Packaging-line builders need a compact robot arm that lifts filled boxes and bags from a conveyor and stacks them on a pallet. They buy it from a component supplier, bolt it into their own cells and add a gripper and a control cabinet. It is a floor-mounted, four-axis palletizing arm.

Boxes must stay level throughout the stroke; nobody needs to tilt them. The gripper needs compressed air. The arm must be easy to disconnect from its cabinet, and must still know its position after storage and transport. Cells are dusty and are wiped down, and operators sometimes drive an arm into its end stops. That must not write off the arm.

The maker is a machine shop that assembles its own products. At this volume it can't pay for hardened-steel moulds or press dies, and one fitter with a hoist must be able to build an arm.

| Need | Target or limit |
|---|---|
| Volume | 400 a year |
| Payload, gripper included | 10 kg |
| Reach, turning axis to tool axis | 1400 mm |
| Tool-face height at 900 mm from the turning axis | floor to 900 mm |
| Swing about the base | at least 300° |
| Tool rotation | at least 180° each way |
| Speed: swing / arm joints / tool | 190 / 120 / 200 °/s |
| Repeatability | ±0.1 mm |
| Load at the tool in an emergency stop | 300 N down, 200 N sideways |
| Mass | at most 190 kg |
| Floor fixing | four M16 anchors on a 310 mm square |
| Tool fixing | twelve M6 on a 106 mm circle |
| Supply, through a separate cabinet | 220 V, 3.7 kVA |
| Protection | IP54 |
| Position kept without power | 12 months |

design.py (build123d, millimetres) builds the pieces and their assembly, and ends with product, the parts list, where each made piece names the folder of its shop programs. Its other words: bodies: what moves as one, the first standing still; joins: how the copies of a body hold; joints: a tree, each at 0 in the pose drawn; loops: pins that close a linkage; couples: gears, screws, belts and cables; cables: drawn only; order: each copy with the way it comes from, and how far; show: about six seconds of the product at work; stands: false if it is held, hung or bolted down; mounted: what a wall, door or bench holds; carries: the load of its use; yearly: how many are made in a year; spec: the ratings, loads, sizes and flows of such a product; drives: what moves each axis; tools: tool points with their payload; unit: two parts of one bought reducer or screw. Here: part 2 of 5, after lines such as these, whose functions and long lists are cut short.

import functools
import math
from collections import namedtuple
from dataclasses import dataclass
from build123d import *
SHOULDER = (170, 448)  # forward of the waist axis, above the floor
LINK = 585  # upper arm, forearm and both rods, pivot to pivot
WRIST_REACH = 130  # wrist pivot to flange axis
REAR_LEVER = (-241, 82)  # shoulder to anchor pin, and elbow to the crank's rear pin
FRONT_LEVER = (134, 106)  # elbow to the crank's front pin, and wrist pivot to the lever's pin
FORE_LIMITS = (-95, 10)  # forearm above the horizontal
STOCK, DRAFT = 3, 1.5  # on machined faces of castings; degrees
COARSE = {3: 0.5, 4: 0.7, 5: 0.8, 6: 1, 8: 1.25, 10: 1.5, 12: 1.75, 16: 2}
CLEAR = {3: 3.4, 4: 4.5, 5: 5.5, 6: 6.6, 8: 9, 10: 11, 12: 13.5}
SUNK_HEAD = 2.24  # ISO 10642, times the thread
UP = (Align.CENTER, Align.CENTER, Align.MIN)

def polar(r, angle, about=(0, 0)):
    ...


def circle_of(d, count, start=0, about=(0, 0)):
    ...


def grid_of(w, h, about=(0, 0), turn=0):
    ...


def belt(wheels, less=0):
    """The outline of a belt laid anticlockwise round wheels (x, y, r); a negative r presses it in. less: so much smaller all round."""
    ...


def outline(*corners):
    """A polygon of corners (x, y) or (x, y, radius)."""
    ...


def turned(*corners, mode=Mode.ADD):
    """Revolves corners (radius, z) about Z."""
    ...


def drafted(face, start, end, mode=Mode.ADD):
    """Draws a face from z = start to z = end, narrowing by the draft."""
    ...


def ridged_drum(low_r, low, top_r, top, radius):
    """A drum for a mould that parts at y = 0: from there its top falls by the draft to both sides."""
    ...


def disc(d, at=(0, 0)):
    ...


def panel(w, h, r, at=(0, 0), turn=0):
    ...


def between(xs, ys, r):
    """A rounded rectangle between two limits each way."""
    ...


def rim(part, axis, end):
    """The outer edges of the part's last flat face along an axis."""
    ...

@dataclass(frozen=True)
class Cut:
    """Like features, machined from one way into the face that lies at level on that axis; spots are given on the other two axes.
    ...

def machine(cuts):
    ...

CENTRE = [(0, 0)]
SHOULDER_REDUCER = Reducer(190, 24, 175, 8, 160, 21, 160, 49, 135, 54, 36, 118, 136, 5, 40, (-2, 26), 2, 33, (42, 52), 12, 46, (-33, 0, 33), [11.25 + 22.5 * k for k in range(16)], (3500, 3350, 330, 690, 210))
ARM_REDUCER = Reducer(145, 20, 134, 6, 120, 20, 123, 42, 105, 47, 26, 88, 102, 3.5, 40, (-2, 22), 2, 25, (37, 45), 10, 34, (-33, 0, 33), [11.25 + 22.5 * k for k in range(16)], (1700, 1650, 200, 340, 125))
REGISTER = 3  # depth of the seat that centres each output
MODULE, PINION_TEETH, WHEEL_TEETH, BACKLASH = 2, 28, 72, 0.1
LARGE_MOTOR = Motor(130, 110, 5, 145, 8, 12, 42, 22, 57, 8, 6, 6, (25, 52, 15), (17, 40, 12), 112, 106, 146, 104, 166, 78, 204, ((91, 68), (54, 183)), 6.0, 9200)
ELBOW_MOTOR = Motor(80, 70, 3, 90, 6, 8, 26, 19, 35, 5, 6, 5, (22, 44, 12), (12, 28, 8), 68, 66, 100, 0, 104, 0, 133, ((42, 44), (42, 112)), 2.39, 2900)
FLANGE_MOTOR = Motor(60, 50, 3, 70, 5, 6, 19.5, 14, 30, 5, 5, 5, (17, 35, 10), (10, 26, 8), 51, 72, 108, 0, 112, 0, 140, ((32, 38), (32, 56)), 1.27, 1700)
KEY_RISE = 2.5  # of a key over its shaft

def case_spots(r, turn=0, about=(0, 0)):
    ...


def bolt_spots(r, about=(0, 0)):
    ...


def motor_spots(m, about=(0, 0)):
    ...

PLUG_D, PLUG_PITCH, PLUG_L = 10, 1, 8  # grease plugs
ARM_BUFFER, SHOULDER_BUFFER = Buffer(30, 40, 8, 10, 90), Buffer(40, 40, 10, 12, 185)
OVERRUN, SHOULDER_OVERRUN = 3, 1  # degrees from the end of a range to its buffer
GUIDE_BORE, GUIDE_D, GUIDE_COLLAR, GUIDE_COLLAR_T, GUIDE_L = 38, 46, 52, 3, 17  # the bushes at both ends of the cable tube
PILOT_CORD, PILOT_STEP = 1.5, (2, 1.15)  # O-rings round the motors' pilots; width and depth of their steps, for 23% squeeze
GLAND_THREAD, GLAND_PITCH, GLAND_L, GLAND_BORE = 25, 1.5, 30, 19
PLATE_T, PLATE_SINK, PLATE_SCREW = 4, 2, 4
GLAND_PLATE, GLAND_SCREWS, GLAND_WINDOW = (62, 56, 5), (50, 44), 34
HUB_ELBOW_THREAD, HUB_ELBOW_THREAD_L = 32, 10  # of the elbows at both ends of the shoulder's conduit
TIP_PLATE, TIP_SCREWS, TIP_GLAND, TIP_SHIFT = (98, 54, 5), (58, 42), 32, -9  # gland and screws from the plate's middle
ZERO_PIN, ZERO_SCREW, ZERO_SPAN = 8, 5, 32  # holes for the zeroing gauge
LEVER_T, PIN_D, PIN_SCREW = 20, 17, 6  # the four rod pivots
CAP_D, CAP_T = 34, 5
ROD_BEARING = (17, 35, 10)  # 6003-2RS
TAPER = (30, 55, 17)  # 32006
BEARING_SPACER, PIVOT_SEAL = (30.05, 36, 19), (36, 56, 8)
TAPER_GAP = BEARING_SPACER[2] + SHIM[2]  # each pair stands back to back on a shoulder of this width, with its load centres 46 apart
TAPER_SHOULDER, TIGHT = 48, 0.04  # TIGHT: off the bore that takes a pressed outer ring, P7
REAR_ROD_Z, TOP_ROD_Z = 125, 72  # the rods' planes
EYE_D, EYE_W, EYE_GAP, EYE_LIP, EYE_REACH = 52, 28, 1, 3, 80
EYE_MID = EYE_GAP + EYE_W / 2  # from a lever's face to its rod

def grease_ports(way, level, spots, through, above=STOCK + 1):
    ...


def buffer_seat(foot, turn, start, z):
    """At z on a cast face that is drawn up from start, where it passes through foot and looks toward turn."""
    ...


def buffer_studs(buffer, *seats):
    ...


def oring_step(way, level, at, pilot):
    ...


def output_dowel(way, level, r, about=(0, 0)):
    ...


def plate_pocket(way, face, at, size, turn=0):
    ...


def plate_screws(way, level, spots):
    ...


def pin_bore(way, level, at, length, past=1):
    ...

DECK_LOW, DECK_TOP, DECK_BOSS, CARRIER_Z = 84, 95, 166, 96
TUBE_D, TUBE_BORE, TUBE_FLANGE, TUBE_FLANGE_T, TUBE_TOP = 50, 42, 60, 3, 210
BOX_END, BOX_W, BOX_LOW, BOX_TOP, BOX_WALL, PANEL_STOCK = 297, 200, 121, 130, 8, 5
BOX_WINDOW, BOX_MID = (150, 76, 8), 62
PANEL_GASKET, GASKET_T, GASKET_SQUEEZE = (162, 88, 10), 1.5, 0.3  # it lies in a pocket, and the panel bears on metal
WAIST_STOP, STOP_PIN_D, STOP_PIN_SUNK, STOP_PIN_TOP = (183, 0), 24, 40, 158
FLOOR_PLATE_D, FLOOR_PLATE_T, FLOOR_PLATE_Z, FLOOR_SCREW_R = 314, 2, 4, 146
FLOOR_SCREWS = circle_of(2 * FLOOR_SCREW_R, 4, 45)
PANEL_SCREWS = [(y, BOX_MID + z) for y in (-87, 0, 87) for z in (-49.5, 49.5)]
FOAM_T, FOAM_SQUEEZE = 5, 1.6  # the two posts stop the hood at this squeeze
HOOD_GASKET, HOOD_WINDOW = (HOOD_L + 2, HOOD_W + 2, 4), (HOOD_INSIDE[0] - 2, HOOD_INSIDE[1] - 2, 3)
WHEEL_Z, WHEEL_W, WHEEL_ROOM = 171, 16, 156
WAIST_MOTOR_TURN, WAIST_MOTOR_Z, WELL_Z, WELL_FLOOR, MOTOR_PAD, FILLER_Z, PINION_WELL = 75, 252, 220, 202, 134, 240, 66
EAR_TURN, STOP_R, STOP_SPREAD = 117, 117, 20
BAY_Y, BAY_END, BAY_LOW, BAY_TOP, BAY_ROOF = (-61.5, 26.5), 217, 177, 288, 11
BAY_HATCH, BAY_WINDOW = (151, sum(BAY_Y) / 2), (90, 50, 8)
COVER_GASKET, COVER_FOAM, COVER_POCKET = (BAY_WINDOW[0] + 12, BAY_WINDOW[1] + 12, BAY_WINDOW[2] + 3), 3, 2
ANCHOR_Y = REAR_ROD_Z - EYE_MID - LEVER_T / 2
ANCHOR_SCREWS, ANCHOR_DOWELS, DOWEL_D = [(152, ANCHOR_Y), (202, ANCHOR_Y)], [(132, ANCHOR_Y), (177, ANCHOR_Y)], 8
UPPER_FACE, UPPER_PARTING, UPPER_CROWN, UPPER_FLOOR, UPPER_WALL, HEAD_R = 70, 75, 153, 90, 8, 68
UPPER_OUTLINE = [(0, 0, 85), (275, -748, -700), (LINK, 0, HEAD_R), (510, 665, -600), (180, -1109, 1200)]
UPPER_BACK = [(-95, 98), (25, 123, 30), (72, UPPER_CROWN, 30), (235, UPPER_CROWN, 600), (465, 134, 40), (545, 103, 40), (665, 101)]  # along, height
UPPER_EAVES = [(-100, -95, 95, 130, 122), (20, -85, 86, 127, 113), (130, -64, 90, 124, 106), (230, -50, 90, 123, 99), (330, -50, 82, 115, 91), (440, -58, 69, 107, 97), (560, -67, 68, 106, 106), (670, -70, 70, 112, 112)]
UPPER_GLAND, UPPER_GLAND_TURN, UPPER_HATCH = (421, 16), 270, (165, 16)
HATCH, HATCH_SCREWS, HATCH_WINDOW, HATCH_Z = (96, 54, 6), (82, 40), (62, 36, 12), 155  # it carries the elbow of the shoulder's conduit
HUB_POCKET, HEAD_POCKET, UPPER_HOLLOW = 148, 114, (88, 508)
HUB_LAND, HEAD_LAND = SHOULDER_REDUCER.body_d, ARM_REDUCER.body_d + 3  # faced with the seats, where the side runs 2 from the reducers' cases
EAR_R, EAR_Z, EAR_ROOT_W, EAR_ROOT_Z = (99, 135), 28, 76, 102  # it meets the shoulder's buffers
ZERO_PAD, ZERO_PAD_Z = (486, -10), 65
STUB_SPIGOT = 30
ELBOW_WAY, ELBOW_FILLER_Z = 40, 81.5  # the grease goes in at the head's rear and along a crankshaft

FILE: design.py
UPPER_CUTS = {
    "hub land": Cut("ring", "-Z", UPPER_FACE, CENTRE, HUB_LAND + 4, inner=SHOULDER_REDUCER.out_d - 12),
    "head land": Cut("ring", "-Z", UPPER_FACE, [(LINK, 0)], HEAD_LAND + 4, inner=ARM_REDUCER.out_d - 16),
    "shoulder seat": Cut("seat", "-Z", UPPER_FACE, CENTRE, SHOULDER_REDUCER.out_d, REGISTER, lead=0.5),
    "elbow seat": Cut("seat", "-Z", UPPER_FACE, [(LINK, 0)], ARM_REDUCER.out_d, REGISTER, lead=0.5),
    "shoulder dowel": output_dowel("-Z", UPPER_FACE + REGISTER, SHOULDER_REDUCER),
    "elbow dowel": output_dowel("-Z", UPPER_FACE + REGISTER, ARM_REDUCER, (LINK, 0)),
    "stub bore": Cut("seat", "-Z", UPPER_FACE + REGISTER, [(LINK, 0)], STUB_SPIGOT, UPPER_FLOOR - UPPER_FACE + 1),
    "screw head room": Cut("spot", "-Z", UPPER_FACE + REGISTER, CENTRE, 16, 6),
    "shoulder bolts": Cut("drill", "-Z", UPPER_FACE + REGISTER, bolt_spots(SHOULDER_REDUCER), CLEAR[12], 22),
    "elbow bolts": Cut("drill", "-Z", UPPER_FACE + REGISTER, bolt_spots(ARM_REDUCER, (LINK, 0)), CLEAR[10], 22),
    "elbow grease way": Cut("drill", "-Z", UPPER_FACE + REGISTER, [(LINK, ELBOW_WAY)], 6, ELBOW_FILLER_Z - UPPER_FACE - REGISTER),
    "gland pocket": plate_pocket("-Z", UPPER_FACE, UPPER_GLAND, GLAND_PLATE, UPPER_GLAND_TURN),
    "gland screws": plate_screws("-Z", UPPER_FACE + PLATE_SINK, grid_of(*GLAND_SCREWS, UPPER_GLAND, UPPER_GLAND_TURN)),
    "elbow zero holes": Cut("tap", "-Z", ZERO_PAD_Z, [(ZERO_PAD[0] + u, ZERO_PAD[1] - 3) for u in (-18, -9, 0, 12)], 4, 7, above=1),
    "shoulder zero holes": Cut("ream", "-Z", UPPER_FACE, [(141, 55), (157, 55), (520, -30)], ZERO_PIN, 8, above=1),
    "hub floor": Cut("spot", "+Z", UPPER_FLOOR, CENTRE, 124),
    "head floor": Cut("spot", "+Z", UPPER_FLOOR, [(LINK, 0)], HEAD_POCKET - 8),
    "stub lead-in": Cut("sink", "+Z", UPPER_FLOOR, [(LINK, 0)], STUB_SPIGOT + 2),
    "shoulder ports": grease_ports("+Z", UPPER_FLOOR, circle_of(2 * 44, 2, 90), 19),
    "hatch face": Cut("flat", "+Z", HATCH_Z, [UPPER_HATCH], size=(HATCH[0] + 16, HATCH[1] + 16, 11)),
    "hatch screws": plate_screws("+Z", HATCH_Z, grid_of(*HATCH_SCREWS, UPPER_HATCH)),
    "elbow filler": grease_ports("+Y", HEAD_R - 0.5, [(LINK, ELBOW_FILLER_Z)], HEAD_R - ELBOW_WAY + 8, 1),
}


def upper_body(wall):
    """The arm's solid shape, so much smaller all round: drafted sides, two long bevels and a back that falls toward both joints."""
    pitch = math.tan(math.radians(41))
    roofs = [Plane.YZ.offset(x) * outline((front - 25, 40), (rear + 25, 40), (rear + 25, b - 25 * pitch), ((front + rear + (b - a) / pitch) / 2, (a + b + (rear - front) * pitch) / 2), (front - 25, a - 25 * pitch))
             for x, front, rear, *eaves in UPPER_EAVES for a, b in [[z - 1.35 * wall for z in eaves]]]
    with BuildPart() as body:
        drafted(belt(UPPER_OUTLINE, wall), max(UPPER_PARTING, UPPER_FACE + wall), UPPER_CROWN + 5)
        loft(roofs, mode=Mode.INTERSECT)
        extrude(Plane.XZ * outline((UPPER_BACK[0][0], 50), *[(p[0], p[1] - wall, *p[2:]) for p in UPPER_BACK], (UPPER_BACK[-1][0], 50)), 120, both=True, mode=Mode.INTERSECT)
    return body.part


@functools.cache
def upper_skin():
    with BuildPart() as underside:
        drafted(belt(UPPER_OUTLINE), UPPER_PARTING, UPPER_FACE)
        fillet(rim(underside, Axis.Z, 0), 4)
    with BuildPart() as skin:
        add([upper_body(0), underside.part])
        drafted(panel(HATCH[0] + 3, HATCH[1] + 3, 8, UPPER_HATCH), UPPER_CROWN - 12, HATCH_Z + STOCK)
        drafted(panel(50, 19, 6, ZERO_PAD), UPPER_FACE + 1, ZERO_PAD_Z)
        for d, at in ((HUB_LAND, 0), (HEAD_LAND, LINK)):
            drafted(disc(d, (at, 0)), UPPER_FACE + 1, UPPER_FACE - STOCK)
        reach = SHOULDER_BUFFER.length / 2 - UPPER_PARTING * math.tan(math.radians(DRAFT))
        ear = [(r, r * math.tan(math.radians(STOP_SPREAD)) - reach / math.cos(math.radians(STOP_SPREAD)), 4) for r in (EAR_R[0], EAR_R[1] - 1)]
        drafted(Rot(0, 0, EAR_TURN) * outline(*[(x, -y, r) for x, y, r in ear], *ear[::-1]), UPPER_PARTING, EAR_Z)
        root = Rot(0, 0, EAR_TURN) * outline((70, -EAR_ROOT_W / 2, 2), (EAR_R[1], -ear[1][1] - 1, 5), (EAR_R[1], ear[1][1] + 1, 5), (70, EAR_ROOT_W / 2, 2))
        drafted(root, UPPER_PARTING, EAR_ROOT_Z)
        drafted(root, UPPER_PARTING, UPPER_FACE + 0.5)
        for d, at in ((HUB_POCKET, 0), (HEAD_POCKET, LINK)):
            revolve(Pos(at, 0) * (Plane.XZ * outline((0, UPPER_FLOOR + STOCK), (d / 2 - 1, UPPER_FLOOR + STOCK, 2.5), (d / 2 + 1, 170), (0, 170))), Axis((at, 0, 0), (0, 0, 1)), mode=Mode.SUBTRACT)
    return skin.part


@functools.cache
def upper_room():
    """The harness runs through the hollow"""
    with BuildPart() as room:
        add(upper_body(UPPER_WALL))
        fillet(rim(room, Axis.Z, 0), 4)
        extrude(Pos(0, 0, 60) * between(UPPER_HOLLOW, (-100, 100), 0), 110, mode=Mode.INTERSECT)
        for at, size, turn in ((UPPER_GLAND, (72, 66, 10), UPPER_GLAND_TURN), ((149, 55), (36, 20, 9), 0), (ZERO_PAD, (56, 22, 9), 0)):
            extrude(Pos(0, 0, 60) * panel(*size, at, turn), UPPER_FACE - 60 + 13, mode=Mode.SUBTRACT)
        extrude(Pos(0, 0, HATCH_Z - 12) * panel(HATCH[0] + 2, HATCH[1] + 2, 8, UPPER_HATCH), 20, mode=Mode.SUBTRACT)
        extrude(Pos(0, 0, UPPER_FACE - 5) * disc(GLAND_WINDOW, UPPER_GLAND), 25)
        extrude(Pos(0, 0, HATCH_Z - 20) * panel(*HATCH_WINDOW, UPPER_HATCH), 28)
    return room.part


def make_upper_arm():
    with BuildPart() as arm:
        add(upper_skin())
        add(upper_room(), mode=Mode.SUBTRACT)
        machine(UPPER_CUTS)
    return arm.part


# ---------------------------------------------------------------- forearm: X from the elbow to the wrist pivot, Y up
FORE_NEAR, FORE_FAR, FORE_PARTING, FORE_WALL = -45, 24, 12, 7
ELBOW_SEAT = UPPER_FACE + REGISTER - ARM_REDUCER.out_l
ADAPTER_SEAT, ADAPTER_D, ADAPTER_FLATS, ADAPTER_T, ADAPTER_SPIGOT = -46, 110, 90, 14, 76
ADAPTER_SCREWS = [polar(48.5, a) for a in (18, 162, 198, 342)]
FORE_ROOT_R, FORE_TIP_R, TIP_FAR = 75, 34, 30
FORE_OUTLINE = [(0, 0, FORE_ROOT_R), (388, -1320, -1300), (LINK, 0, FORE_TIP_R), (560, 45.5, -10), (541, 41, 8), (496, 43, 8), (478, 68, -20), (30, -3525.5, 3600)]
FORE_INSIDE = [(0, 0, FORE_ROOT_R), (388, -1320, -1300), (LINK, 0, FORE_TIP_R), (530, 12, 35), (30, -3525.5, 3600)]
FORE_GLAND, FORE_GLAND_TURN = (100, -7), 14
TIP_PLATE_AT, TIP_PLATE_TURN = (495, 13), -5
TIP_GLAND_AT, TIP_SCREWS_AT = (polar(u, TIP_PLATE_TURN, TIP_PLATE_AT) for u in (TIP_GLAND, TIP_SHIFT))
TIP_WINDOW = panel(76, 28, 13.5, polar(-23, TIP_PLATE_TURN, TIP_GLAND_AT), TIP_PLATE_TURN)
LEAD_GROMMET, AIR_PORT, AIR_THREAD = (62, 30), (405, 18), 12
ELBOW_DRAIN_Z = -12
# Four buffers on the far side, each as its foot, the way it looks and its z. The first meets the crank's horn when the forearm is 13 degrees above the horizontal, 25 short of the
# top parallelogram's dead centre; the second meets the upper arm at 36 degrees between the arms; the third meets the wrist's lever at 98 below;
# the fourth stands behind the elbow and meets the upper arm's rear at 146 degrees between the arms, before the conduit closes on the motor. A run-in brings 23 J
RISE_STOP, FOLD_STOP, DROP_STOP, OPEN_STOP = FORE_BUFFERS = ((180, 21), 112, 106), ((167, -2), 230, 90), ((473, 16), 44, 46), ((-147, 27), 300, 88)
FORE_STOPS = [buffer_seat(foot, turn, FORE_FAR - 2, z) for foot, turn, z in FORE_BUFFERS]
ANVIL = 21  # from the middle of the horn to its flat
ZERO_LUG = -86
WRIST_BEARING_Z = -36  # the back of the near cone
WRIST_SHOULDER = (WRIST_BEARING_Z + TAPER[2], WRIST_BEARING_Z + TAPER[2] + TAPER_GAP)

FORE_CUTS = {
    "elbow flange face": Cut("ring", "+Z", ELBOW_SEAT, CENTRE, ARM_REDUCER.flange_d + 9, inner=ARM_REDUCER.spigot - 20),
    "elbow spigot": Cut("seat", "+Z", ELBOW_SEAT, CENTRE, ARM_REDUCER.spigot, ARM_REDUCER.spigot_l + 1, lead=1),
    "adapter bore": Cut("seat", "+Z", -26, CENTRE, ADAPTER_SPIGOT, 21),
    "elbow case screws": Cut("tap", "+Z", ELBOW_SEAT, case_spots(ARM_REDUCER), 6, 12),
    "tip face": Cut("spot", "+Z", TIP_FAR, [(LINK, 0)], 2 * FORE_TIP_R + 4),
    "far seal seat": Cut("seat", "+Z", TIP_FAR, [(LINK, 0)], PIVOT_SEAL[1], PIVOT_SEAL[2] + 1, lead=1),
    "far cup seat": Cut("seat", "+Z", TIP_FAR - PIVOT_SEAL[2] - 1, [(LINK, 0)], TAPER[1] - TIGHT, TIP_FAR - PIVOT_SEAL[2] - 1 - WRIST_SHOULDER[1], above=1),
    "wrist shoulder": Cut("seat", "+Z", WRIST_SHOULDER[1], [(LINK, 0)], TAPER_SHOULDER, TAPER_GAP + 1, above=1),
    "air seat": Cut("spot", "+Z", FORE_FAR - 1, [AIR_PORT], 22, above=3),
    "air port": Cut("tap", "+Z", FORE_FAR - 1, [AIR_PORT], AIR_THREAD, 9, 1, 12),
    "zero pin": Cut("ream", "+Z", FORE_FAR, [(0, ZERO_LUG)], ZERO_PIN, 13, above=1),
    "zero screws": Cut("tap", "+Z", FORE_FAR, circle_of(ZERO_SPAN, 2, 0, (0, ZERO_LUG)), ZERO_SCREW, 14, above=1),
    "adapter face": Cut("ring", "-Z", ADAPTER_SEAT, CENTRE, ADAPTER_D + 6, inner=ADAPTER_SPIGOT - 16),
    "O-ring step": oring_step("-Z", ADAPTER_SEAT, (0, 0), ADAPTER_SPIGOT),
    "adapter screws": Cut("tap", "-Z", ADAPTER_SEAT, ADAPTER_SCREWS, 5, 11),
    "gland pocket": plate_pocket("-Z", FORE_NEAR, FORE_GLAND, GLAND_PLATE, FORE_GLAND_TURN),
    "gland screws": plate_screws("-Z", FORE_NEAR + PLATE_SINK, grid_of(*GLAND_SCREWS, FORE_GLAND, FORE_GLAND_TURN)),
    "tip pocket": plate_pocket("-Z", FORE_NEAR, TIP_PLATE_AT, TIP_PLATE, TIP_PLATE_TURN),
    "tip screws": plate_screws("-Z", FORE_NEAR + PLATE_SINK, grid_of(*TIP_SCREWS, TIP_SCREWS_AT, TIP_PLATE_TURN)),
    "lead hole": Cut("drill", "-Z", FORE_NEAR, [LEAD_GROMMET], 16, 15, above=1),
    "near seal seat": Cut("seat", "-Z", FORE_NEAR, [(LINK, 0)], PIVOT_SEAL[1], WRIST_BEARING_Z - 0.5 - FORE_NEAR, lead=0.5, above=1),
    "near cup seat": Cut("seat", "-Z", WRIST_BEARING_Z - 0.5, [(LINK, 0)], TAPER[1] - TIGHT, TAPER[2] + 0.5, above=1),
    "buffer studs": buffer_studs(ARM_BUFFER, *FORE_STOPS),
    "elbow drain": grease_ports("-X", 1 - FORE_ROOT_R, [(0, ELBOW_DRAIN_Z)], 32, 1),
}


@functools.cache
def fore_skin():
    with BuildPart() as skin:
        drafted(belt(FORE_OUTLINE), FORE_PARTING, FORE_NEAR)
        drafted(belt(FORE_OUTLINE), FORE_PARTING, FORE_FAR)
        fillet(rim(skin, Axis.Z, 0), 3.5)
        fillet(rim(skin, Axis.Z, -1), 5)
        drafted(disc(148), FORE_PARTING + 2, ELBOW_SEAT + STOCK)
        drafted(disc(2 * FORE_TIP_R - 1, (LINK, 0)), FORE_PARTING + 2, TIP_FAR + STOCK)
        drafted(disc(ADAPTER_D + 2), FORE_NEAR + 1, ADAPTER_SEAT - STOCK)
        half = ARM_BUFFER.d / 2 + 2
        rise, fold, drop, spread = ([polar(way * half, turn + 90, foot) for way in (1, -1)] for foot, turn, _ in FORE_BUFFERS)
        apex = Axis(rise[0], polar(1, RISE_STOP[1] + 90)).intersect(Axis(fold[0], polar(1, FOLD_STOP[1] + 90)))
        drafted(outline((apex.X, apex.Y, 2), (*polar(3, FOLD_STOP[1] + 90, fold[0]), 4), (206, -12, 8), (208, 22, 8), (*polar(-3, RISE_STOP[1] + 90, rise[1]), 4)), FORE_FAR - 2, RISE_STOP[2] + half)
        drafted(outline((*drop[0], 3), (*polar(-24, DROP_STOP[1], drop[0]), 6), (*polar(-24, DROP_STOP[1], drop[1]), 6), (*drop[1], 3)), FORE_FAR - 2, DROP_STOP[2] + half)
        lug = outline((-40, 58), (-146, 63, 8), (-179, 44, 8), (-163, 15, 4), (-60, 14))  # it carries the fourth buffer's post, clear of the elbow's drain
        for end in (-4, FORE_FAR):
            drafted(lug, FORE_PARTING, end)
        drafted(outline((*spread[0], 3), (*polar(-28, OPEN_STOP[1], spread[0]), 6), (*polar(-28, OPEN_STOP[1], spread[1]), 6), (*spread[1], 3)), FORE_FAR - 2, OPEN_STOP[2] + half)
        drafted(panel(12, 88, 5, (194, 16)), FORE_FAR - 2, FORE_FAR + 26)
        drafted(panel(110, 10, 4, (186, 6)), FORE_FAR - 2, FORE_FAR + 20)
        drafted(disc(19, AIR_PORT), FORE_FAR - 2, FORE_FAR + 1.5)
        drafted(panel(48, 32, 3, (0, ZERO_LUG + 5)), FORE_PARTING, FORE_FAR)
    return skin.part


@functools.cache
def fore_room():
    """The harness runs through the hollow"""
    near = FORE_NEAR + FORE_WALL
    with BuildPart() as room:
        extrude(Pos(0, 0, near) * belt(FORE_INSIDE, FORE_WALL + 1), FORE_FAR - FORE_NEAR - 2 * FORE_WALL)
        fillet(room.edges().filter_by(Plane.XY), 4)
        turned((0, -50), (54, -50), (54, -28, 4), (74, -2, 6), (74, 30), (0, 30), mode=Mode.SUBTRACT)
        extrude(Pos(0, 0, -50) * outline((-90, -90), (40, -90), (40, 90), (-90, 90)), 80, mode=Mode.SUBTRACT)
        extrude(Pos(0, 0, -50) * panel(2 * FORE_TIP_R + 10, 120, 5, (LINK, 0)), 80, mode=Mode.SUBTRACT)
        for at, size, turn in ((FORE_GLAND, (66, 60, 8), FORE_GLAND_TURN), (TIP_PLATE_AT, (108, 70, 8), TIP_PLATE_TURN)):
            extrude(Pos(0, 0, -50) * panel(*size, at, turn), FORE_NEAR + 50 + 14, mode=Mode.SUBTRACT)
        extrude(Pos(0, 0, FORE_NEAR - 5) * disc(GLAND_WINDOW, FORE_GLAND), 25)
        extrude(Pos(0, 0, FORE_NEAR - 5) * TIP_WINDOW, 25)
    return room.part


@functools.cache
def fore_bores():
    """The cored grease chamber of the elbow and the wrist pivot's bore"""
    spigot, floor, small = ARM_REDUCER.spigot / 2 - STOCK, ELBOW_SEAT - ARM_REDUCER.spigot_l - 1 + STOCK, ADAPTER_SPIGOT / 2 - STOCK
    with BuildPart() as bores:
        turned((0, -55), (small, -55), (small, -30), (spigot - 3, floor - 9, 4), (spigot - 3, floor), (spigot, floor), (spigot, 38), (0, 38))
        extrude(Pos(0, 0, -55) * disc(TAPER_SHOULDER - 2 * STOCK, (LINK, 0)), 93)
    return bores.part


def make_forearm():
    with BuildPart() as arm:
        add(fore_skin())
        add([fore_room(), fore_bores()], mode=Mode.SUBTRACT)
        machine(FORE_CUTS)
    return arm.part


# ---------------------------------------------------------------- wrist: origin on its pivot, X forward, Y up
DISC_R, DISC_LOW, DISC_TOP, WRIST_PAD = 72.5, -52, -22, -12
LEVER_FAR = TOP_ROD_Z - EYE_MID
LEVER_NEAR = LEVER_FAR - LEVER_T
SIDE_FACE, SIDE_T, SIDE_END = -47.5, 10, 73
SIDE_SCREWS, SIDE_DOWEL = grid_of(19, 12, (55, -32)), (55, -32)
WRIST_PIN_SCREWS = circle_of(24, 6)
FLANGE_AXIS = (WRIST_REACH, 0)  # as x and z
CLIP_POST_AT = (108, -46)  # a post beside the motor holds its leads

WRIST_CUTS = {
    "flange face": Cut("ring", "-Y", DISC_LOW, [FLANGE_AXIS], 2 * DISC_R + 6, inner=ARM_REDUCER.spigot - 20),
    "spigot": Cut("seat", "-Y", DISC_LOW, [FLANGE_AXIS], ARM_REDUCER.spigot, ARM_REDUCER.spigot_l + 1, lead=1),
    "motor pilot": Cut("seat", "-Y", DISC_LOW + ARM_REDUCER.spigot_l + 1, [FLANGE_AXIS], FLANGE_MOTOR.pilot, 23),
    "O-ring step": Cut("groove", "-Y", WRIST_PAD + 2 - PILOT_STEP[1], [FLANGE_AXIS], FLANGE_MOTOR.pilot + 2 * PILOT_STEP[0], inner=2),
    "case screws": Cut("tap", "-Y", DISC_LOW, case_spots(ARM_REDUCER, 0, FLANGE_AXIS), 6, 12),
    "motor face": Cut("flat", "+Y", WRIST_PAD, [(WRIST_REACH, -7)], size=(94, 80, 6.5), above=STOCK + 2),
    "clip seat": Cut("flat", "+Y", WRIST_PAD, [CLIP_POST_AT], size=(30, 22, 6.5), above=STOCK + 2),
    "clip post": Cut("tap", "+Y", WRIST_PAD, [CLIP_POST_AT], 5, 10),
    "grease port": Cut("tap", "+Y", DISC_TOP, [(WRIST_REACH + 50, 0)], PLUG_D, 12, PLUG_PITCH, 15, above=1),
    "motor screws": Cut("tap", "+Y", WRIST_PAD, motor_spots(FLANGE_MOTOR, FLANGE_AXIS), 5, 12),
    "outer boss faces": Cut("spot", "+Z", LEVER_FAR, [(0, 0), FRONT_LEVER], 56),
    "pivot bore": Cut("seat", "+Z", LEVER_FAR, CENTRE, TAPER[0], LEVER_T + STOCK + 1),
    "lever bore": pin_bore("+Z", LEVER_FAR, FRONT_LEVER, LEVER_T),
    "zero keyway": Cut("flat", "+Z", DISC_R, [(WRIST_REACH, DISC_LOW + 12)], depth=3, size=(44, 10, 4.5), turn=90, above=1),  # it guides the gauge to the flange's hole, turned by 180 degrees
    "inner boss faces": Cut("spot", "-Z", LEVER_NEAR, [(0, 0), FRONT_LEVER], 44),
    "side face": Cut("flat", "-Z", SIDE_FACE, [(SIDE_END - 24, -32)], size=(49, 44, 6.5), above=12),
    "side screws": Cut("tap", "-Z", SIDE_FACE, SIDE_SCREWS, 5, 12.5),
    "side dowel": Cut("ream", "-Z", SIDE_FACE, [SIDE_DOWEL], 5, 8, lead=0.3),
}


UPRIGHT = Plane((WRIST_REACH, 0, 0), (1, 0, 0), (0, 1, 0))
LEVER_WHEELS = [(0, 0, 29.5), (30, -36, 8.5), (163, -30, 5), (141, 14, 33.5), (FRONT_LEVER[0] + 1, FRONT_LEVER[1] - 1, 24.5)]


@functools.cache
def wrist_skin():
    """It parts at z = 0; the lever's inner side lies on a core."""
    with BuildPart() as lever:
        drafted(belt(LEVER_WHEELS), LEVER_NEAR + 1, LEVER_FAR - 1)
        drafted(outline((60, -10, 8), (146, -10, 5), (143, 70, 8), (125, 80, 8), (52, 22, 8)), LEVER_FAR, LEVER_NEAR, mode=Mode.SUBTRACT)
        fillet(lever.edges().filter_by(Plane.XY), 3)
        for at in ((0, 0), FRONT_LEVER):
            drafted(disc(42, at), LEVER_NEAR + 2, LEVER_NEAR - STOCK)
            drafted(disc(42, at), LEVER_FAR - 2, LEVER_FAR + STOCK)
    with BuildPart() as pads:
        for x, half, end in ((WRIST_REACH, 41, 32), (WRIST_REACH, 41, -40), (CLIP_POST_AT[0], 9, CLIP_POST_AT[1] - 7)):
            drafted(between((x - half, x + half), (DISC_TOP - 8, WRIST_PAD + STOCK + 1), 3), 0, end)
        for end in (SIDE_FACE - STOCK, LEVER_NEAR + 6):
            drafted(between((36, 86), (-45, -19), 5), 0, end)
    with BuildPart() as skin:
        add(UPRIGHT * ridged_drum(DISC_R + 0.5, DISC_LOW - STOCK, DISC_R - 0.3, DISC_TOP + 1, 9))
        add(pads.part)
        add(lever.part)
    return skin.part


@functools.cache
def wrist_bores():
    """The reducer's seat and the motor's, in one core"""
    spigot, pilot, floor = ARM_REDUCER.spigot / 2 - STOCK, FLANGE_MOTOR.pilot / 2 - STOCK, DISC_LOW + ARM_REDUCER.spigot_l + 1 - STOCK
    with BuildPart() as bores:
        turned((0, DISC_LOW - 10), (spigot, DISC_LOW - 10), (spigot - 0.5, floor), (pilot, floor), (pilot - 0.5, WRIST_PAD + 10), (0, WRIST_PAD + 10))
    return UPRIGHT * bores.part


def make_wrist_housing():
    with BuildPart() as wrist:
        add(wrist_skin())
        add(wrist_bores(), mode=Mode.SUBTRACT)
        machine(WRIST_CUTS)
    return wrist.part


# ---------------------------------------------------------------- bell crank: origin on the elbow axis, X forward, Y up
CRANK_NEAR = REAR_ROD_Z + EYE_MID
CRANK_FAR, CRANK_PARTING = CRANK_NEAR + LEVER_T, CRANK_NEAR + LEVER_T / 2
HORN_Z = TOP_ROD_Z + EYE_MID
CRANK_HUB_D, CRANK_HUB_Z, CRANK_BEARING_Z = 84, 113, 122
CRANK_SHOULDER = (CRANK_BEARING_Z + TAPER[2], CRANK_BEARING_Z + TAPER[2] + TAPER_GAP)
CRANK_HUB_END = CRANK_SHOULDER[1] + TAPER[2] + 1
CRANK_RIM, CRANK_WEB = 6, 3  # width of the raised rim, and how far the web lies under it
HUB_COVER_SCREWS = circle_of(70, 4, 45)

CRANK_CUTS = {
    "hub face": Cut("spot", "+Z", CRANK_HUB_END, CENTRE, CRANK_HUB_D + 6),
    "far cup seat": Cut("seat", "+Z", CRANK_HUB_END, CENTRE, TAPER[1] - TIGHT, CRANK_HUB_END - CRANK_SHOULDER[1], lead=1),
    "cover screws": Cut("tap", "+Z", CRANK_HUB_END, HUB_COVER_SCREWS, 5, 12),
    "cap seats": Cut("spot", "+Z", CRANK_FAR, [FRONT_LEVER, REAR_LEVER], 40),
    "rear boss": Cut("spot", "-Z", CRANK_NEAR, [REAR_LEVER], 40),
    "horn": Cut("spot", "-Z", HORN_Z, [FRONT_LEVER], 40),
    "rear bore": pin_bore("-Z", CRANK_NEAR, REAR_LEVER, LEVER_T, 0.2),
    "front bore": pin_bore("-Z", HORN_Z, FRONT_LEVER, CRANK_FAR - HORN_Z, 0.2),
    "seal seat": Cut("seat", "-Z", CRANK_HUB_Z, CENTRE, PIVOT_SEAL[1], CRANK_BEARING_Z - 0.5 - CRANK_HUB_Z, lead=0.5, above=1),
    "near cup seat": Cut("seat", "-Z", CRANK_BEARING_Z - 0.5, CENTRE, TAPER[1] - TIGHT, TAPER[2] + 0.5, above=1),
    "shoulder": Cut("seat", "-Z", CRANK_SHOULDER[0], CENTRE, TAPER_SHOULDER, TAPER_GAP + 1, above=1),
}


def frame_half(rim_face, windows, parting, end, radius):
    """One half of a flat casting, from its parting to one face."""
    with BuildPart() as half:
        drafted(rim_face, parting, end)
        for window in windows:
            drafted(window, end, parting - math.copysign(0.01, end - parting), mode=Mode.SUBTRACT)
        fillet(half.faces().filter_by(Axis.Z).sort_by(Axis.Z)[-1 if end > parting else 0].edges(), radius)
    return half.part


@functools.cache
def crank_casting():
    wheels = [(0, 0, 36), (150, 5, -82), (*FRONT_LEVER, 19), (-2, -665, 800), (*REAR_LEVER, 20), (-318, -435, -500)]
    windows = [outline((14, 47, 6), (72, 109, 6), (12, 114, 6)), outline((-14, 44, 6), (-14, 114, 6), (-70, 109, 200), (-116, 100, 8), (-116, 80, 8))]
    horn_turn, struck = math.degrees(math.atan2(FRONT_LEVER[1], FRONT_LEVER[0])), RISE_STOP[1] + FORE_LIMITS[1] + OVERRUN
    with BuildPart() as casting:
        for end in (CRANK_NEAR + 1, CRANK_FAR - 1):
            add(frame_half(belt(wheels), windows, CRANK_PARTING, end, 2))
            drafted(belt(wheels, CRANK_RIM), end, end + math.copysign(CRANK_WEB, CRANK_PARTING - end), mode=Mode.SUBTRACT)
        for face, near, far in ((disc(CRANK_HUB_D), CRANK_HUB_Z, CRANK_HUB_END), (disc(38, FRONT_LEVER), HORN_Z - STOCK, CRANK_FAR), (disc(36, REAR_LEVER), CRANK_NEAR - STOCK, CRANK_FAR)):
            drafted(face, CRANK_PARTING, near)
            drafted(face, CRANK_PARTING, far + STOCK)
        # The horn's flat meets the forearm's buffer, and a rib ties it to the hub
        anvil = panel(ANVIL, ARM_BUFFER.d + 4, 4, polar(-ANVIL / 2, struck, FRONT_LEVER), struck)
        drafted(anvil, CRANK_PARTING, HORN_Z + 2)
        drafted(anvil, CRANK_PARTING, CRANK_FAR - 1)
        rib = belt([(*polar(36, horn_turn + 8), 6), (*FRONT_LEVER, 6)])
        drafted(rib, CRANK_PARTING, CRANK_HUB_Z + 2)
        drafted(rib, CRANK_PARTING, CRANK_FAR - 1)
        extrude(Pos(0, 0, CRANK_HUB_Z) * disc(TAPER_SHOULDER - 2 * STOCK), CRANK_HUB_END, mode=Mode.SUBTRACT)
    return casting.part


def make_bell_crank():
    with BuildPart() as crank:
        add(crank_casting())
        machine(CRANK_CUTS)
    return crank.part


# ---------------------------------------------------------------- anchor of the rear rod: origin on its pin, X forward, Y up
ANCHOR_PIN = (SHOULDER[0] + REAR_LEVER[0], SHOULDER[1] + REAR_LEVER[1])
ANCHOR_SOLE, ANCHOR_FOOT_T, ANCHOR_FOOT_W = BAY_TOP - ANCHOR_PIN[1], 26, 26
ANCHOR_NEAR, ANCHOR_FAR = ANCHOR_Y - LEVER_T / 2, ANCHOR_Y + LEVER_T / 2

ANCHOR_CUTS = {
    "sole": Cut("flat", "-Y", ANCHOR_SOLE, [(-104, ANCHOR_Y)], size=(136, 52, 11), above=STOCK + 1),
    "screws": Cut("tap", "-Y", ANCHOR_SOLE, [(-x - ANCHOR_PIN[0], y) for x, y in ANCHOR_SCREWS], 12, 21),
    "dowels": Cut("ream", "-Y", ANCHOR_SOLE, [(-x - ANCHOR_PIN[0], y) for x, y in ANCHOR_DOWELS], DOWEL_D, 11, lead=0.5),
    "rod side": Cut("spot", "+Z", ANCHOR_FAR, CENTRE, 42),
    "pin bore": pin_bore("+Z", ANCHOR_FAR, (0, 0), LEVER_T),
    "cap side": Cut("spot", "-Z", ANCHOR_NEAR, CENTRE, 42),
}


@functools.cache
def anchor_casting():
    sole = ANCHOR_SOLE
    wheels = [(0, 0, 25), (104, -146, 200), (-148, sole + 20, 10), (-61, sole + 20, 10), (158, -198, -200)]
    with BuildPart() as casting:
        for end in (ANCHOR_NEAR + 1, ANCHOR_FAR - 1):
            add(frame_half(belt(wheels), [belt([(-92, -184, 12), (-62, -112, 7)])], ANCHOR_Y, end, 2))
            drafted(belt(wheels, 7), end, end + math.copysign(3, ANCHOR_Y - end), mode=Mode.SUBTRACT)
        foot = outline((-158, sole - STOCK, 2), (-49, sole - STOCK, 2), (-49, sole + ANCHOR_FOOT_T, 4), (-158, sole + ANCHOR_FOOT_T, 4))
        for way in (-1, 1):
            drafted(foot, ANCHOR_Y, ANCHOR_Y + way * ANCHOR_FOOT_W / 2)
            drafted(disc(39), ANCHOR_Y, ANCHOR_Y + way * (LEVER_T / 2 + STOCK))
    return casting.part


def make_anchor_bracket():
    with BuildPart() as anchor:
        add(anchor_casting())
        machine(ANCHOR_CUTS)
    return anchor.part


# ---------------------------------------------------------------- rod eyes: z = 0 is the lever's face, X toward the rod
ROD_D, ROD_FINE, ROD_GRIP, ROD_THREAD_L = 16, 1.5, 25, 42  # a coarse and a fine end: a turn of the rod sets its length by 0.5
EYE_CLIP = (35, 37, 1.5)
EYE_FLOOR = EYE_GAP + EYE_LIP
EYE_CLIP_Z = EYE_FLOOR + 2 * ROD_BEARING[2]


def eye_cuts(pitch):
    top = EYE_GAP + EYE_W
    return {
        "outer face": Cut("spot", "+Z", top, CENTRE, EYE_D + 4),
        "bearing bore": Cut("seat", "+Z", top, CENTRE, ROD_BEARING[1] - TIGHT / 2, EYE_W - EYE_LIP, lead=0.5),
        "lip": Cut("spot", "+Z", EYE_FLOOR, CENTRE, 31, EYE_LIP + STOCK),
        "circlip groove": Cut("groove", "+Z", EYE_CLIP_Z, CENTRE, EYE_CLIP[1], inner=1.6),
        "inner face": Cut("spot", "-Z", EYE_GAP, CENTRE, EYE_D + 4),
        "nut face": Cut("spot", "+X", EYE_REACH, [(0, EYE_MID)], 32),
        "rod thread": Cut("tap", "+X", EYE_REACH, [(0, EYE_MID)], ROD_D, ROD_GRIP + 5, pitch),
    }


@functools.cache
def eye_casting():
    with BuildPart() as casting:
        for way in (-1, 1):
            drafted(disc(EYE_D), EYE_MID, EYE_MID + way * (EYE_W / 2 + 2))
        loft([Plane((x, 0, EYE_MID), (0, 1, 0), (1, 0, 0)) * Face(Wire([Edge.make_ellipse(wide, high)])) for x, wide, high in ((10, 22.5, 13.4), (32, 16.5, 13.2), (55, 14, 13), (EYE_REACH + 2, 13, 12.8))])
        extrude(Plane.XZ * outline((EYE_REACH + 1.9, EYE_MID), (EYE_REACH + 1.3, EYE_MID + 20), (EYE_REACH + 9, EYE_MID), (EYE_REACH + 1.3, EYE_MID - 20)), 20, both=True, mode=Mode.SUBTRACT)
    return casting.part


def rod_eye(pitch):
    with BuildPart() as eye:
        add(eye_casting())
        machine(eye_cuts(pitch))
    return eye.part


def make_coarse_rod_eye():
    return rod_eye(COARSE[ROD_D])


def make_fine_rod_eye():
    return rod_eye(ROD_FINE)


# ---------------------------------------------------------------- turned pieces: each is revolved from its profile of (radius, z)
SLIP = 0.01  # off the radius of a spigot or pin that is pushed in by hand
ROD_END = EYE_REACH - ROD_GRIP  # from a pivot to the rod's tip
ROD_L, ROD_FLATS = LINK - 2 * ROD_END, 14
PIN_STEP, PIN_HEAD, PIN_TOP = 22, 33, 30.5
PIN_SHORT = 1  # the pin ends this far inside its lever, so that the screw draws the bearings tight
WRIST_PIN_RECESS = 2
STUB_FLANGE, STUB_FLANGE_T, STUB_NECK = 104, 10, PIVOT_SEAL[0]
HUB_COVER_T = 8
CONE_SEAT_R, CONE_SHORT = TAPER[0] / 2 - 0.004, 0.5  # h5, so that the cap's screw draws the cones together; the shaft ends this far short
TOOL_D, TOOL_FACE, TOOL_SPIGOT, TOOL_END, TOOL_PCD = 125, 18, 96, 22, 106  # twelve M6 on 106: the tool's pattern
PINION_Z, PINION_W, PINION_HUB, PINION_LEAD = WHEEL_Z - 1, 20, 38, 0.8
PINION_L = WAIST_MOTOR_Z - LARGE_MOTOR.collar - PINION_Z


def pin_profile(lever):
    r, end = PIN_D / 2 - 0.004, PIN_SHORT - lever
    return [(0, PIN_TOP), (PIN_HEAD / 2 - 0.8, PIN_TOP), (PIN_HEAD / 2, PIN_TOP - 0.8), (PIN_HEAD / 2, PIN_TOP - 3.5), (PIN_STEP / 2, PIN_TOP - 3.5), (PIN_STEP / 2, EYE_CLIP_Z), (r, EYE_CLIP_Z), (r, end + 0.8), (r - 0.8, end), (0, end)]


def pin_cuts(lever):
    return {"draw screw": Cut("tap", "-Z", PIN_SHORT - lever, CENTRE, PIN_SCREW, 16, above=1), "spanner holes": Cut("drill", "+Z", PIN_TOP, circle_of(14, 2), 4, 4, above=1)}


LONG_LEVER = CRANK_FAR - HORN_Z
SPACER_PROFILE = [(PIN_D / 2 + 0.05, EYE_FLOOR), (PIN_STEP / 2, EYE_FLOOR), (PIN_STEP / 2, 0), (PIN_D / 2 + 0.05, 0)]
CAP_PROFILE = [(0, CAP_T), (CAP_D / 2 - 1, CAP_T), (CAP_D / 2, CAP_T - 1), (CAP_D / 2, 0), (0, 0)]
CAP_CUTS = {"screw": Cut("drill", "+Z", CAP_T, CENTRE, CLEAR[PIN_SCREW], CAP_T + 1),
            "countersink": Cut("sink", "+Z", CAP_T, CENTRE, SUNK_HEAD * PIN_SCREW),
            "spanner holes": Cut("drill", "+Z", CAP_T, circle_of(22, 2), 3, 2.5, above=1)}
WRIST_PIN_ENDS = (SIDE_FACE - WRIST_PIN_RECESS, LEVER_FAR - CONE_SHORT)
WRIST_PIN_PROFILE = [(0, WRIST_PIN_ENDS[1]), (TAPER[0] / 2 - 1, WRIST_PIN_ENDS[1]), (CONE_SEAT_R, WRIST_PIN_ENDS[1] - 1), (CONE_SEAT_R, WRIST_BEARING_Z), (PIVOT_SEAL[0] / 2 - 0.004, WRIST_BEARING_Z),
                     (PIVOT_SEAL[0] / 2 - 0.004, WRIST_PIN_ENDS[0] + 0.8), (PIVOT_SEAL[0] / 2 - 0.8, WRIST_PIN_ENDS[0]), (0, WRIST_PIN_ENDS[0])]
BEARING_SPACER_PROFILE = [(BEARING_SPACER[0] / 2, BEARING_SPACER[2]), (BEARING_SPACER[1] / 2 - 0.5, BEARING_SPACER[2]), (BEARING_SPACER[1] / 2, BEARING_SPACER[2] - 0.5), (BEARING_SPACER[1] / 2, 0),
                          (BEARING_SPACER[0] / 2, 0)]  # one of them is also the land of the wrist's far seal
WRIST_PIN_CUTS = {"cap screw": Cut("tap", "+Z", WRIST_PIN_ENDS[1], CENTRE, PIN_SCREW, 17, above=1), "plate screws": Cut("tap", "-Z", WRIST_PIN_ENDS[0], WRIST_PIN_SCREWS, 4, 10, above=1)}
STUB_END = CRANK_SHOULDER[1] + TAPER[2] - CONE_SHORT
STUB_TOP = UPPER_FLOOR + STUB_FLANGE_T
STUB_PROFILE = [(0, STUB_END), (TAPER[0] / 2 - 1, STUB_END), (CONE_SEAT_R, STUB_END - 1), (CONE_SEAT_R, CRANK_BEARING_Z), (STUB_NECK / 2 - 0.5, CRANK_BEARING_Z), (STUB_NECK / 2, CRANK_BEARING_Z - 1.5),
                (STUB_NECK / 2, STUB_TOP + 2), (STUB_NECK / 2 + 2, STUB_TOP), (STUB_FLANGE / 2 - 1, STUB_TOP), (STUB_FLANGE / 2, STUB_TOP - 1), (STUB_FLANGE / 2, UPPER_FLOOR), (STUB_SPIGOT / 2 - SLIP, UPPER_FLOOR),
                (STUB_SPIGOT / 2 - SLIP, UPPER_FLOOR - 5), (STUB_SPIGOT / 2 - 1, UPPER_FLOOR - 6), (0, UPPER_FLOOR - 6)]
STUB_CUTS = {"cap screw": Cut("tap", "+Z", STUB_END, CENTRE, PIN_SCREW, 17, above=1),
             "bolts": Cut("drill", "+Z", STUB_TOP, bolt_spots(ARM_REDUCER), CLEAR[10], STUB_FLANGE_T + 1, above=1)}
HUB_COVER_IN = -2
HUB_COVER_PROFILE = [(0, HUB_COVER_T), (CRANK_HUB_D / 2 - 2, HUB_COVER_T), (CRANK_HUB_D / 2 - 1, HUB_COVER_T - 1), (CRANK_HUB_D / 2 - 1, 0), (TAPER[1] / 2 - 0.05, 0), (TAPER[1] / 2 - 0.05, HUB_COVER_IN + 0.5),
                     (TAPER[1] / 2 - 0.55, HUB_COVER_IN), (0, HUB_COVER_IN)]
HUB_COVER_CUTS = {"recess": Cut("spot", "-Z", HUB_COVER_IN, CENTRE, TAPER_SHOULDER, 7, above=1), "screws": Cut("drill", "+Z", HUB_COVER_T, HUB_COVER_SCREWS, CLEAR[5], HUB_COVER_T + 1)}
TUBE_PROFILE = [(TUBE_BORE / 2 + 1.5, TUBE_TOP), (TUBE_D / 2 - 1, TUBE_TOP), (TUBE_D / 2, TUBE_TOP - 2), (TUBE_D / 2, CARRIER_Z), (TUBE_FLANGE / 2 - 0.02, CARRIER_Z), (TUBE_FLANGE / 2 - 0.02, CARRIER_Z - TUBE_FLANGE_T),
                (TUBE_BORE / 2, CARRIER_Z - TUBE_FLANGE_T), (TUBE_BORE / 2, TUBE_TOP - 1.5)]
GUIDE_TIGHT, GUIDE_MOUTH = 0.04, 3  # on its radius; the radius of both mouths
GUIDE_PROFILE = [(GUIDE_BORE / 2, GUIDE_L, GUIDE_MOUTH), (GUIDE_D / 2 - 0.5, GUIDE_L), (GUIDE_D / 2 + GUIDE_TIGHT, GUIDE_L - 1), (GUIDE_D / 2 + GUIDE_TIGHT, GUIDE_COLLAR_T), (GUIDE_COLLAR / 2, GUIDE_COLLAR_T),
                 (GUIDE_COLLAR / 2, 0), (GUIDE_BORE / 2, 0, GUIDE_MOUTH)]  # its bore is narrower than the tube's, so that the cables run on plastic
STOP_PIN_L, STOP_PIN_R = STOP_PIN_TOP - BOX_LOW + STOP_PIN_SUNK, STOP_PIN_D / 2 + 0.015
STOP_PIN_PROFILE = [(0, STOP_PIN_L), (STOP_PIN_D / 2 - 1, STOP_PIN_L), (STOP_PIN_R, STOP_PIN_L - 1), (STOP_PIN_R, 2), (STOP_PIN_D / 2 - 1, 0), (0, 0)]
STOP_PIN_CUTS = {"puller": Cut("tap", "+Z", STOP_PIN_L, CENTRE, 8, 12, above=1)}
TOOL_PROFILE = [(0, TOOL_END), (TOOL_SPIGOT / 2 - 0.8, TOOL_END), (TOOL_SPIGOT / 2, TOOL_END - 0.8), (TOOL_SPIGOT / 2, TOOL_FACE), (TOOL_D / 2 - 0.8, TOOL_FACE), (TOOL_D / 2, TOOL_FACE - 0.8), (TOOL_D / 2, 0.8 - REGISTER),
                (TOOL_D / 2 - 0.8, -REGISTER), (0, -REGISTER)]
TOOL_CUTS = {"register": Cut("seat", "-Z", -REGISTER, CENTRE, ARM_REDUCER.out_d, REGISTER, lead=0.5),
             "screw head room": Cut("spot", "-Z", 0, CENTRE, 16, 5),
             "output dowel": output_dowel("-Z", 0, ARM_REDUCER),
             "bolts": Cut("drill", "+Z", TOOL_END, bolt_spots(ARM_REDUCER), CLEAR[10], TOOL_END + 1),
             "bolt heads": Cut("spot", "+Z", TOOL_END, bolt_spots(ARM_REDUCER), 17.5, 11),
             "tool screws": Cut("tap", "+Z", TOOL_FACE, circle_of(TOOL_PCD, 12, 15), 6, 12, above=1),
             "tool dowel": Cut("ream", "+Z", TOOL_END, [(0, 36)], DOWEL_D, 10, lead=0.5),
             "grease port": grease_ports("+Z", TOOL_END, CENTRE, TOOL_END - 3),
             "zero hole": Cut("ream", "-Y", -TOOL_D / 2, [(0, 9)], 6, 8)}
ADAPTER_PROFILE = [(0, ADAPTER_T), (ADAPTER_D / 2 - 1, ADAPTER_T), (ADAPTER_D / 2, ADAPTER_T - 1), (ADAPTER_D / 2, 0), (ADAPTER_SPIGOT / 2 - SLIP, 0), (ADAPTER_SPIGOT / 2 - SLIP, -4.2), (ADAPTER_SPIGOT / 2 - 0.8, -5), (0, -5)]
ADAPTER_CUTS = {"pilot": Cut("seat", "+Z", ADAPTER_T, CENTRE, ELBOW_MOTOR.pilot, ELBOW_MOTOR.pilot_l + 1),
                "O-ring step": oring_step("+Z", ADAPTER_T, (0, 0), ELBOW_MOTOR.pilot),
                "bore": Cut("spot", "+Z", ADAPTER_T, CENTRE, 40, ADAPTER_T + 6),
                "motor screws": Cut("tap", "+Z", ADAPTER_T, motor_spots(ELBOW_MOTOR), 6, ADAPTER_T + 2, through=ADAPTER_T + 4),
                "screws": Cut("drill", "+Z", ADAPTER_T, ADAPTER_SCREWS, CLEAR[5], ADAPTER_T + 1),
                "screw heads": Cut("spot", "+Z", ADAPTER_T, ADAPTER_SCREWS, 9.5, 7),
                "flats": Cut("flat", "+Z", ADAPTER_T, [(0, way * (ADAPTER_FLATS / 2 + 12)) for way in (-1, 1)], depth=ADAPTER_T + 1, size=(100, 24, 10), above=1)}


def lathe_piece(profile, cuts=None):
    with BuildPart() as piece:
        turned(*profile)
        if cuts:
            machine(cuts)
    return piece.part


def make_pivot_pin():
    return lathe_piece(pin_profile(LEVER_T), pin_cuts(LEVER_T))


def make_long_pivot_pin():
    return lathe_piece(pin_profile(LONG_LEVER), pin_cuts(LONG_LEVER))


def make_pivot_spacer():
    return lathe_piece(SPACER_PROFILE)


def make_pivot_cap():
    return lathe_piece(CAP_PROFILE, CAP_CUTS)


def make_bearing_spacer():
    return lathe_piece(BEARING_SPACER_PROFILE)


def make_cable_guide():
    return lathe_piece(GUIDE_PROFILE)


def make_stop_pin():
    return lathe_piece(STOP_PIN_PROFILE, STOP_PIN_CUTS)


def make_wrist_pin():
    return lathe_piece(WRIST_PIN_PROFILE, WRIST_PIN_CUTS)


def make_stub_shaft():
    return lathe_piece(STUB_PROFILE, STUB_CUTS)


def make_hub_cover():
    return lathe_piece(HUB_COVER_PROFILE, HUB_COVER_CUTS)


def make_cable_tube():
    return lathe_piece(TUBE_PROFILE)


def make_tool_flange():
    return lathe_piece(TOOL_PROFILE, TOOL_CUTS)


def make_motor_adapter():
    return lathe_piece(ADAPTER_PROFILE, ADAPTER_CUTS)


ROD_PROFILE = [(0, ROD_L), (ROD_D / 2 - 1.5, ROD_L), (ROD_D / 2, ROD_L - 1.5), (ROD_D / 2, 1.5), (ROD_D / 2 - 1.5, 0), (0, 0)]
ROD_CUTS = {name: Cut("flat", way, level, [(0, ROD_L / 2)], size=(40, 14, 5), above=2) for name, way, level in (("first flat", "+Y", ROD_FLATS / 2), ("second flat", "-Y", -ROD_FLATS / 2))}


def make_rod():
    return lathe_piece(ROD_PROFILE, ROD_CUTS)


def gear_face(teeth, backlash):
    """Involute teeth of 20 degrees, the first on +X."""
    pitch = MODULE * teeth / 2
    base, root, tip = pitch * math.cos(math.radians(20)), pitch - 1.25 * MODULE, pitch + MODULE
    unwound = lambda r: math.degrees(math.tan(a := math.acos(min(base / r, 1))) - a)
    half = lambda r: 90 / teeth - math.degrees(backlash / 2 / pitch) + unwound(pitch) - unwound(r)
    radii = [max(base, root) + (tip - max(base, root)) * k / 4 for k in range(5)]
    edges = []
    for turn in (360 * k / teeth for k in range(teeth)):
        rise, fall = ([polar(r, turn + side * half(r)) for r in radii] for side in (-1, 1))
        edges += [Edge.make_spline([Vector(p) for p in rise]), Edge.make_three_point_arc(rise[-1], polar(tip, turn), fall[-1]), Edge.make_spline([Vector(p) for p in fall[::-1]]),
                  Edge.make_three_point_arc(polar(root, turn + half(root)), polar(root, turn + 180 / teeth), polar(root, turn + 360 / teeth - half(root)))]
        if root < base:
            edges += [Edge.make_line(polar(root, turn + side * half(root)), flank[0]) for side, flank in ((-1, rise), (1, fall))]
    return Face(Wire(edges))


def keyway(m, start, end, mode):
    """A motor's key, or the way for it in a hub, on +X."""
    play = 0.3 if mode == Mode.SUBTRACT else 0
    with Locations((0, 0, start)):
        Box(m.shaft / 2 + KEY_RISE + play, m.key, end - start, align=(Align.MIN, Align.CENTER, Align.MIN), mode=mode)


def make_waist_pinion():
    with BuildPart() as pinion:
        extrude(gear_face(PINION_TEETH, BACKLASH), PINION_W, dir=(0, 0, 1))
        Cylinder(PINION_HUB / 2, PINION_L, align=UP)
        machine({"bore": Cut("seat", "+Z", PINION_L, CENTRE, LARGE_MOTOR.shaft, PINION_L + 1, lead=PINION_LEAD)})
        keyway(LARGE_MOTOR, 0, PINION_L, Mode.SUBTRACT)
    return pinion.part


# ---------------------------------------------------------------- side plate of the wrist: z = 0 is its inner face
SIDE_OUTLINE = [(0, 0, 33), (14, -38, 6), (SIDE_END - 2, -42, 2), (SIDE_END - 2, -23, 2), (53, -9, -12)]
SIDE_CUTS = {"pin seat": Cut("seat", "+Z", 0, CENTRE, PIVOT_SEAL[0], WRIST_PIN_RECESS, lead=0.5),
             "middle hole": Cut("drill", "-Z", -SIDE_T, CENTRE, 6, SIDE_T + 1),
             "pin screws": Cut("drill", "-Z", -SIDE_T, WRIST_PIN_SCREWS, CLEAR[4], SIDE_T + 1),
             "pin screw heads": Cut("spot", "-Z", -SIDE_T, WRIST_PIN_SCREWS, 7.5, 4.5),
             "screws": Cut("drill", "-Z", -SIDE_T, SIDE_SCREWS, CLEAR[5], SIDE_T + 1),
             "screw heads": Cut("spot", "-Z", -SIDE_T, SIDE_SCREWS, 9, 5),
             "dowel": Cut("ream", "+Z", 0, [SIDE_DOWEL], 5, 6, lead=0.3)}


def make_side_plate():
    with BuildPart() as plate:
        extrude(belt(SIDE_OUTLINE), -SIDE_T)
        chamfer(rim(plate, Axis.Z, 0), 1)
        machine(SIDE_CUTS)
    return plate.part


# ---------------------------------------------------------------- gland plates of the elbow's conduit: z = 0 is the underside
def plate_holes(screws):
    return {"screws": Cut("drill", "+Z", PLATE_T, screws, CLEAR[PLATE_SCREW], PLATE_T + 1), "countersinks": Cut("sink", "+Z", PLATE_T, screws, SUNK_HEAD * PLATE_SCREW)}


# Both glands lean away from the elbow's motor, so that the conduit stays 9 clear of it with the elbow wide open
GLAND_LEAN, GLAND_LEAN_TURN, GLAND_BOSS, GLAND_RISE = 15, 20, 40, 6
GLAND_SEAT = Pos(0, 0, PLATE_T + GLAND_RISE) * Rot(0, 0, GLAND_LEAN_TURN) * Rot(0, GLAND_LEAN, 0)
GLAND_PLATE_H = PLATE_T + 2 * GLAND_RISE
GLAND_PLATE_CUTS = plate_holes(grid_of(*GLAND_SCREWS)) | {
    "seat": Cut("spot", "slant", 0, [], GLAND_BOSS + 3, above=2 * GLAND_RISE, seats=(GLAND_SEAT,)),
    "gland": Cut("tap", "slant", 0, [], GLAND_THREAD, GLAND_PLATE_H + 1, GLAND_PITCH, GLAND_PLATE_H + 4, above=1, seats=(GLAND_SEAT,))}


def make_gland_plate():
    with BuildPart() as plate:
        with BuildSketch():
            RectangleRounded(*GLAND_PLATE)
        extrude(amount=PLATE_T)
        Cylinder(GLAND_BOSS / 2, GLAND_PLATE_H, align=UP)
        machine(GLAND_PLATE_CUTS)
    return plate.part


# ---------------------------------------------------------------- sheet pieces
BEND_R = 1.5
DUCT_LID_T = 2
PANEL = (188, 112, 6)
Inlet = namedtuple("Inlet", "flange cutout screws at turn")  # heavy-duty connectors, with room beside each for its lever
POWER_INLET = Inlet((93, 43), (65, 35, 2), (83, 32), (-18, -12), 0)  # size 10 B
SIGNAL_INLET = Inlet((80, 43), (52, 35, 2), (70, 32), (54, 0), 270)  # size 6 B
INLETS, PANEL_AIR, PANEL_EARTH, CLAMP_POSTS = (POWER_INLET, SIGNAL_INLET), (-66, 24), (-44, 29), [(-22, 27), (22, 27)]
CAST_GAP = 2  # between the cover and the cast faces beside it
COVER_T, COVER_FRONT, COVER_STEP, COVER_LOW = 1.5, 92, 146, 172
COVER_TOP, COVER_END, COVER_Y = BAY_TOP + COVER_T, BAY_END + CAST_GAP + COVER_T, (BAY_Y[0] - CAST_GAP - COVER_T, BAY_Y[1] + 1)


def plate_cuts(screws, gland, size):
    return plate_holes(screws) | {"gland": Cut("tap", "+Z", PLATE_T, [gland], size, PLATE_T + 3, GLAND_PITCH, PLATE_T + 6)}


HATCH_CUTS = plate_cuts(grid_of(*HATCH_SCREWS), (0, 0), HUB_ELBOW_THREAD)
TIP_PLATE_CUTS = plate_cuts(grid_of(*TIP_SCREWS, (TIP_SHIFT, 0)), (TIP_GLAND, 0), GLAND_THREAD)
INLET_WINDOWS = [panel(*i.cutout, i.at, i.turn) for i in INLETS]
PANEL_HOLES = [(y, z - BOX_MID) for y, z in PANEL_SCREWS]
PANEL_CUTS = {"inlet screws": Cut("tap", "+Z", PLATE_T, [p for i in INLETS for p in grid_of(*i.screws, i.at, i.turn)], 4, PLATE_T + 2),
              "clamp posts": Cut("tap", "+Z", PLATE_T, CLAMP_POSTS, 5, PLATE_T + 2),
              "air port": Cut("tap", "+Z", PLATE_T, [PANEL_AIR], AIR_THREAD, PLATE_T + 2, 1),
              "earth screw": Cut("tap", "+Z", PLATE_T, [PANEL_EARTH], 4, PLATE_T + 2)}

def flat_piece(size, thickness, holes=(), d=0, windows=(), cuts=None):
    with BuildPart() as piece:
        with BuildSketch():
            RectangleRounded(*size)
            for window in windows:
                add(window, mode=Mode.SUBTRACT)
            if holes:
                with Locations(*holes):
                    Circle(d / 2, mode=Mode.SUBTRACT)
        extrude(amount=thickness)
        if cuts:
            machine(cuts)
    return piece.part


def make_duct_lid():
    return flat_piece(GLAND_PLATE, DUCT_LID_T, grid_of(*GLAND_SCREWS), CLEAR[PLATE_SCREW])


def make_tip_plate():
    return flat_piece(TIP_PLATE, PLATE_T, cuts=TIP_PLATE_CUTS)


def make_hatch():
    return flat_piece(HATCH, PLATE_T, cuts=HATCH_CUTS)


def make_connector_panel():
    return flat_piece(PANEL, PLATE_T, PANEL_HOLES, CLEAR[5], INLET_WINDOWS, PANEL_CUTS)


def make_panel_gasket():
    return flat_piece(PANEL_GASKET, GASKET_T, windows=[panel(*BOX_WINDOW)])


def make_cover_gasket():
    return flat_piece(COVER_GASKET, COVER_FOAM, windows=[panel(*BAY_WINDOW)])


def make_floor_plate():
    with BuildPart() as plate:
        with BuildSketch():
            Circle(FLOOR_PLATE_D / 2)
            with Locations(*FLOOR_SCREWS):
                Circle(CLEAR[PLATE_SCREW] / 2, mode=Mode.SUBTRACT)
        extrude(amount=FLOOR_PLATE_T)
    return plate.part


def make_hood_gasket():
    return flat_piece(HOOD_GASKET, FOAM_T, windows=[panel(*HOOD_WINDOW)])


def winged(first, last, top, low):
    """A flange whose ends reach past its bend to close the corners."""
    wing, under = BEND_R - 0.3, top - BEND_R - COVER_T - 1.5
    return [(first, under), (first - wing, under), (first - wing, low), (last + wing, low), (last + wing, under), (last, under)]
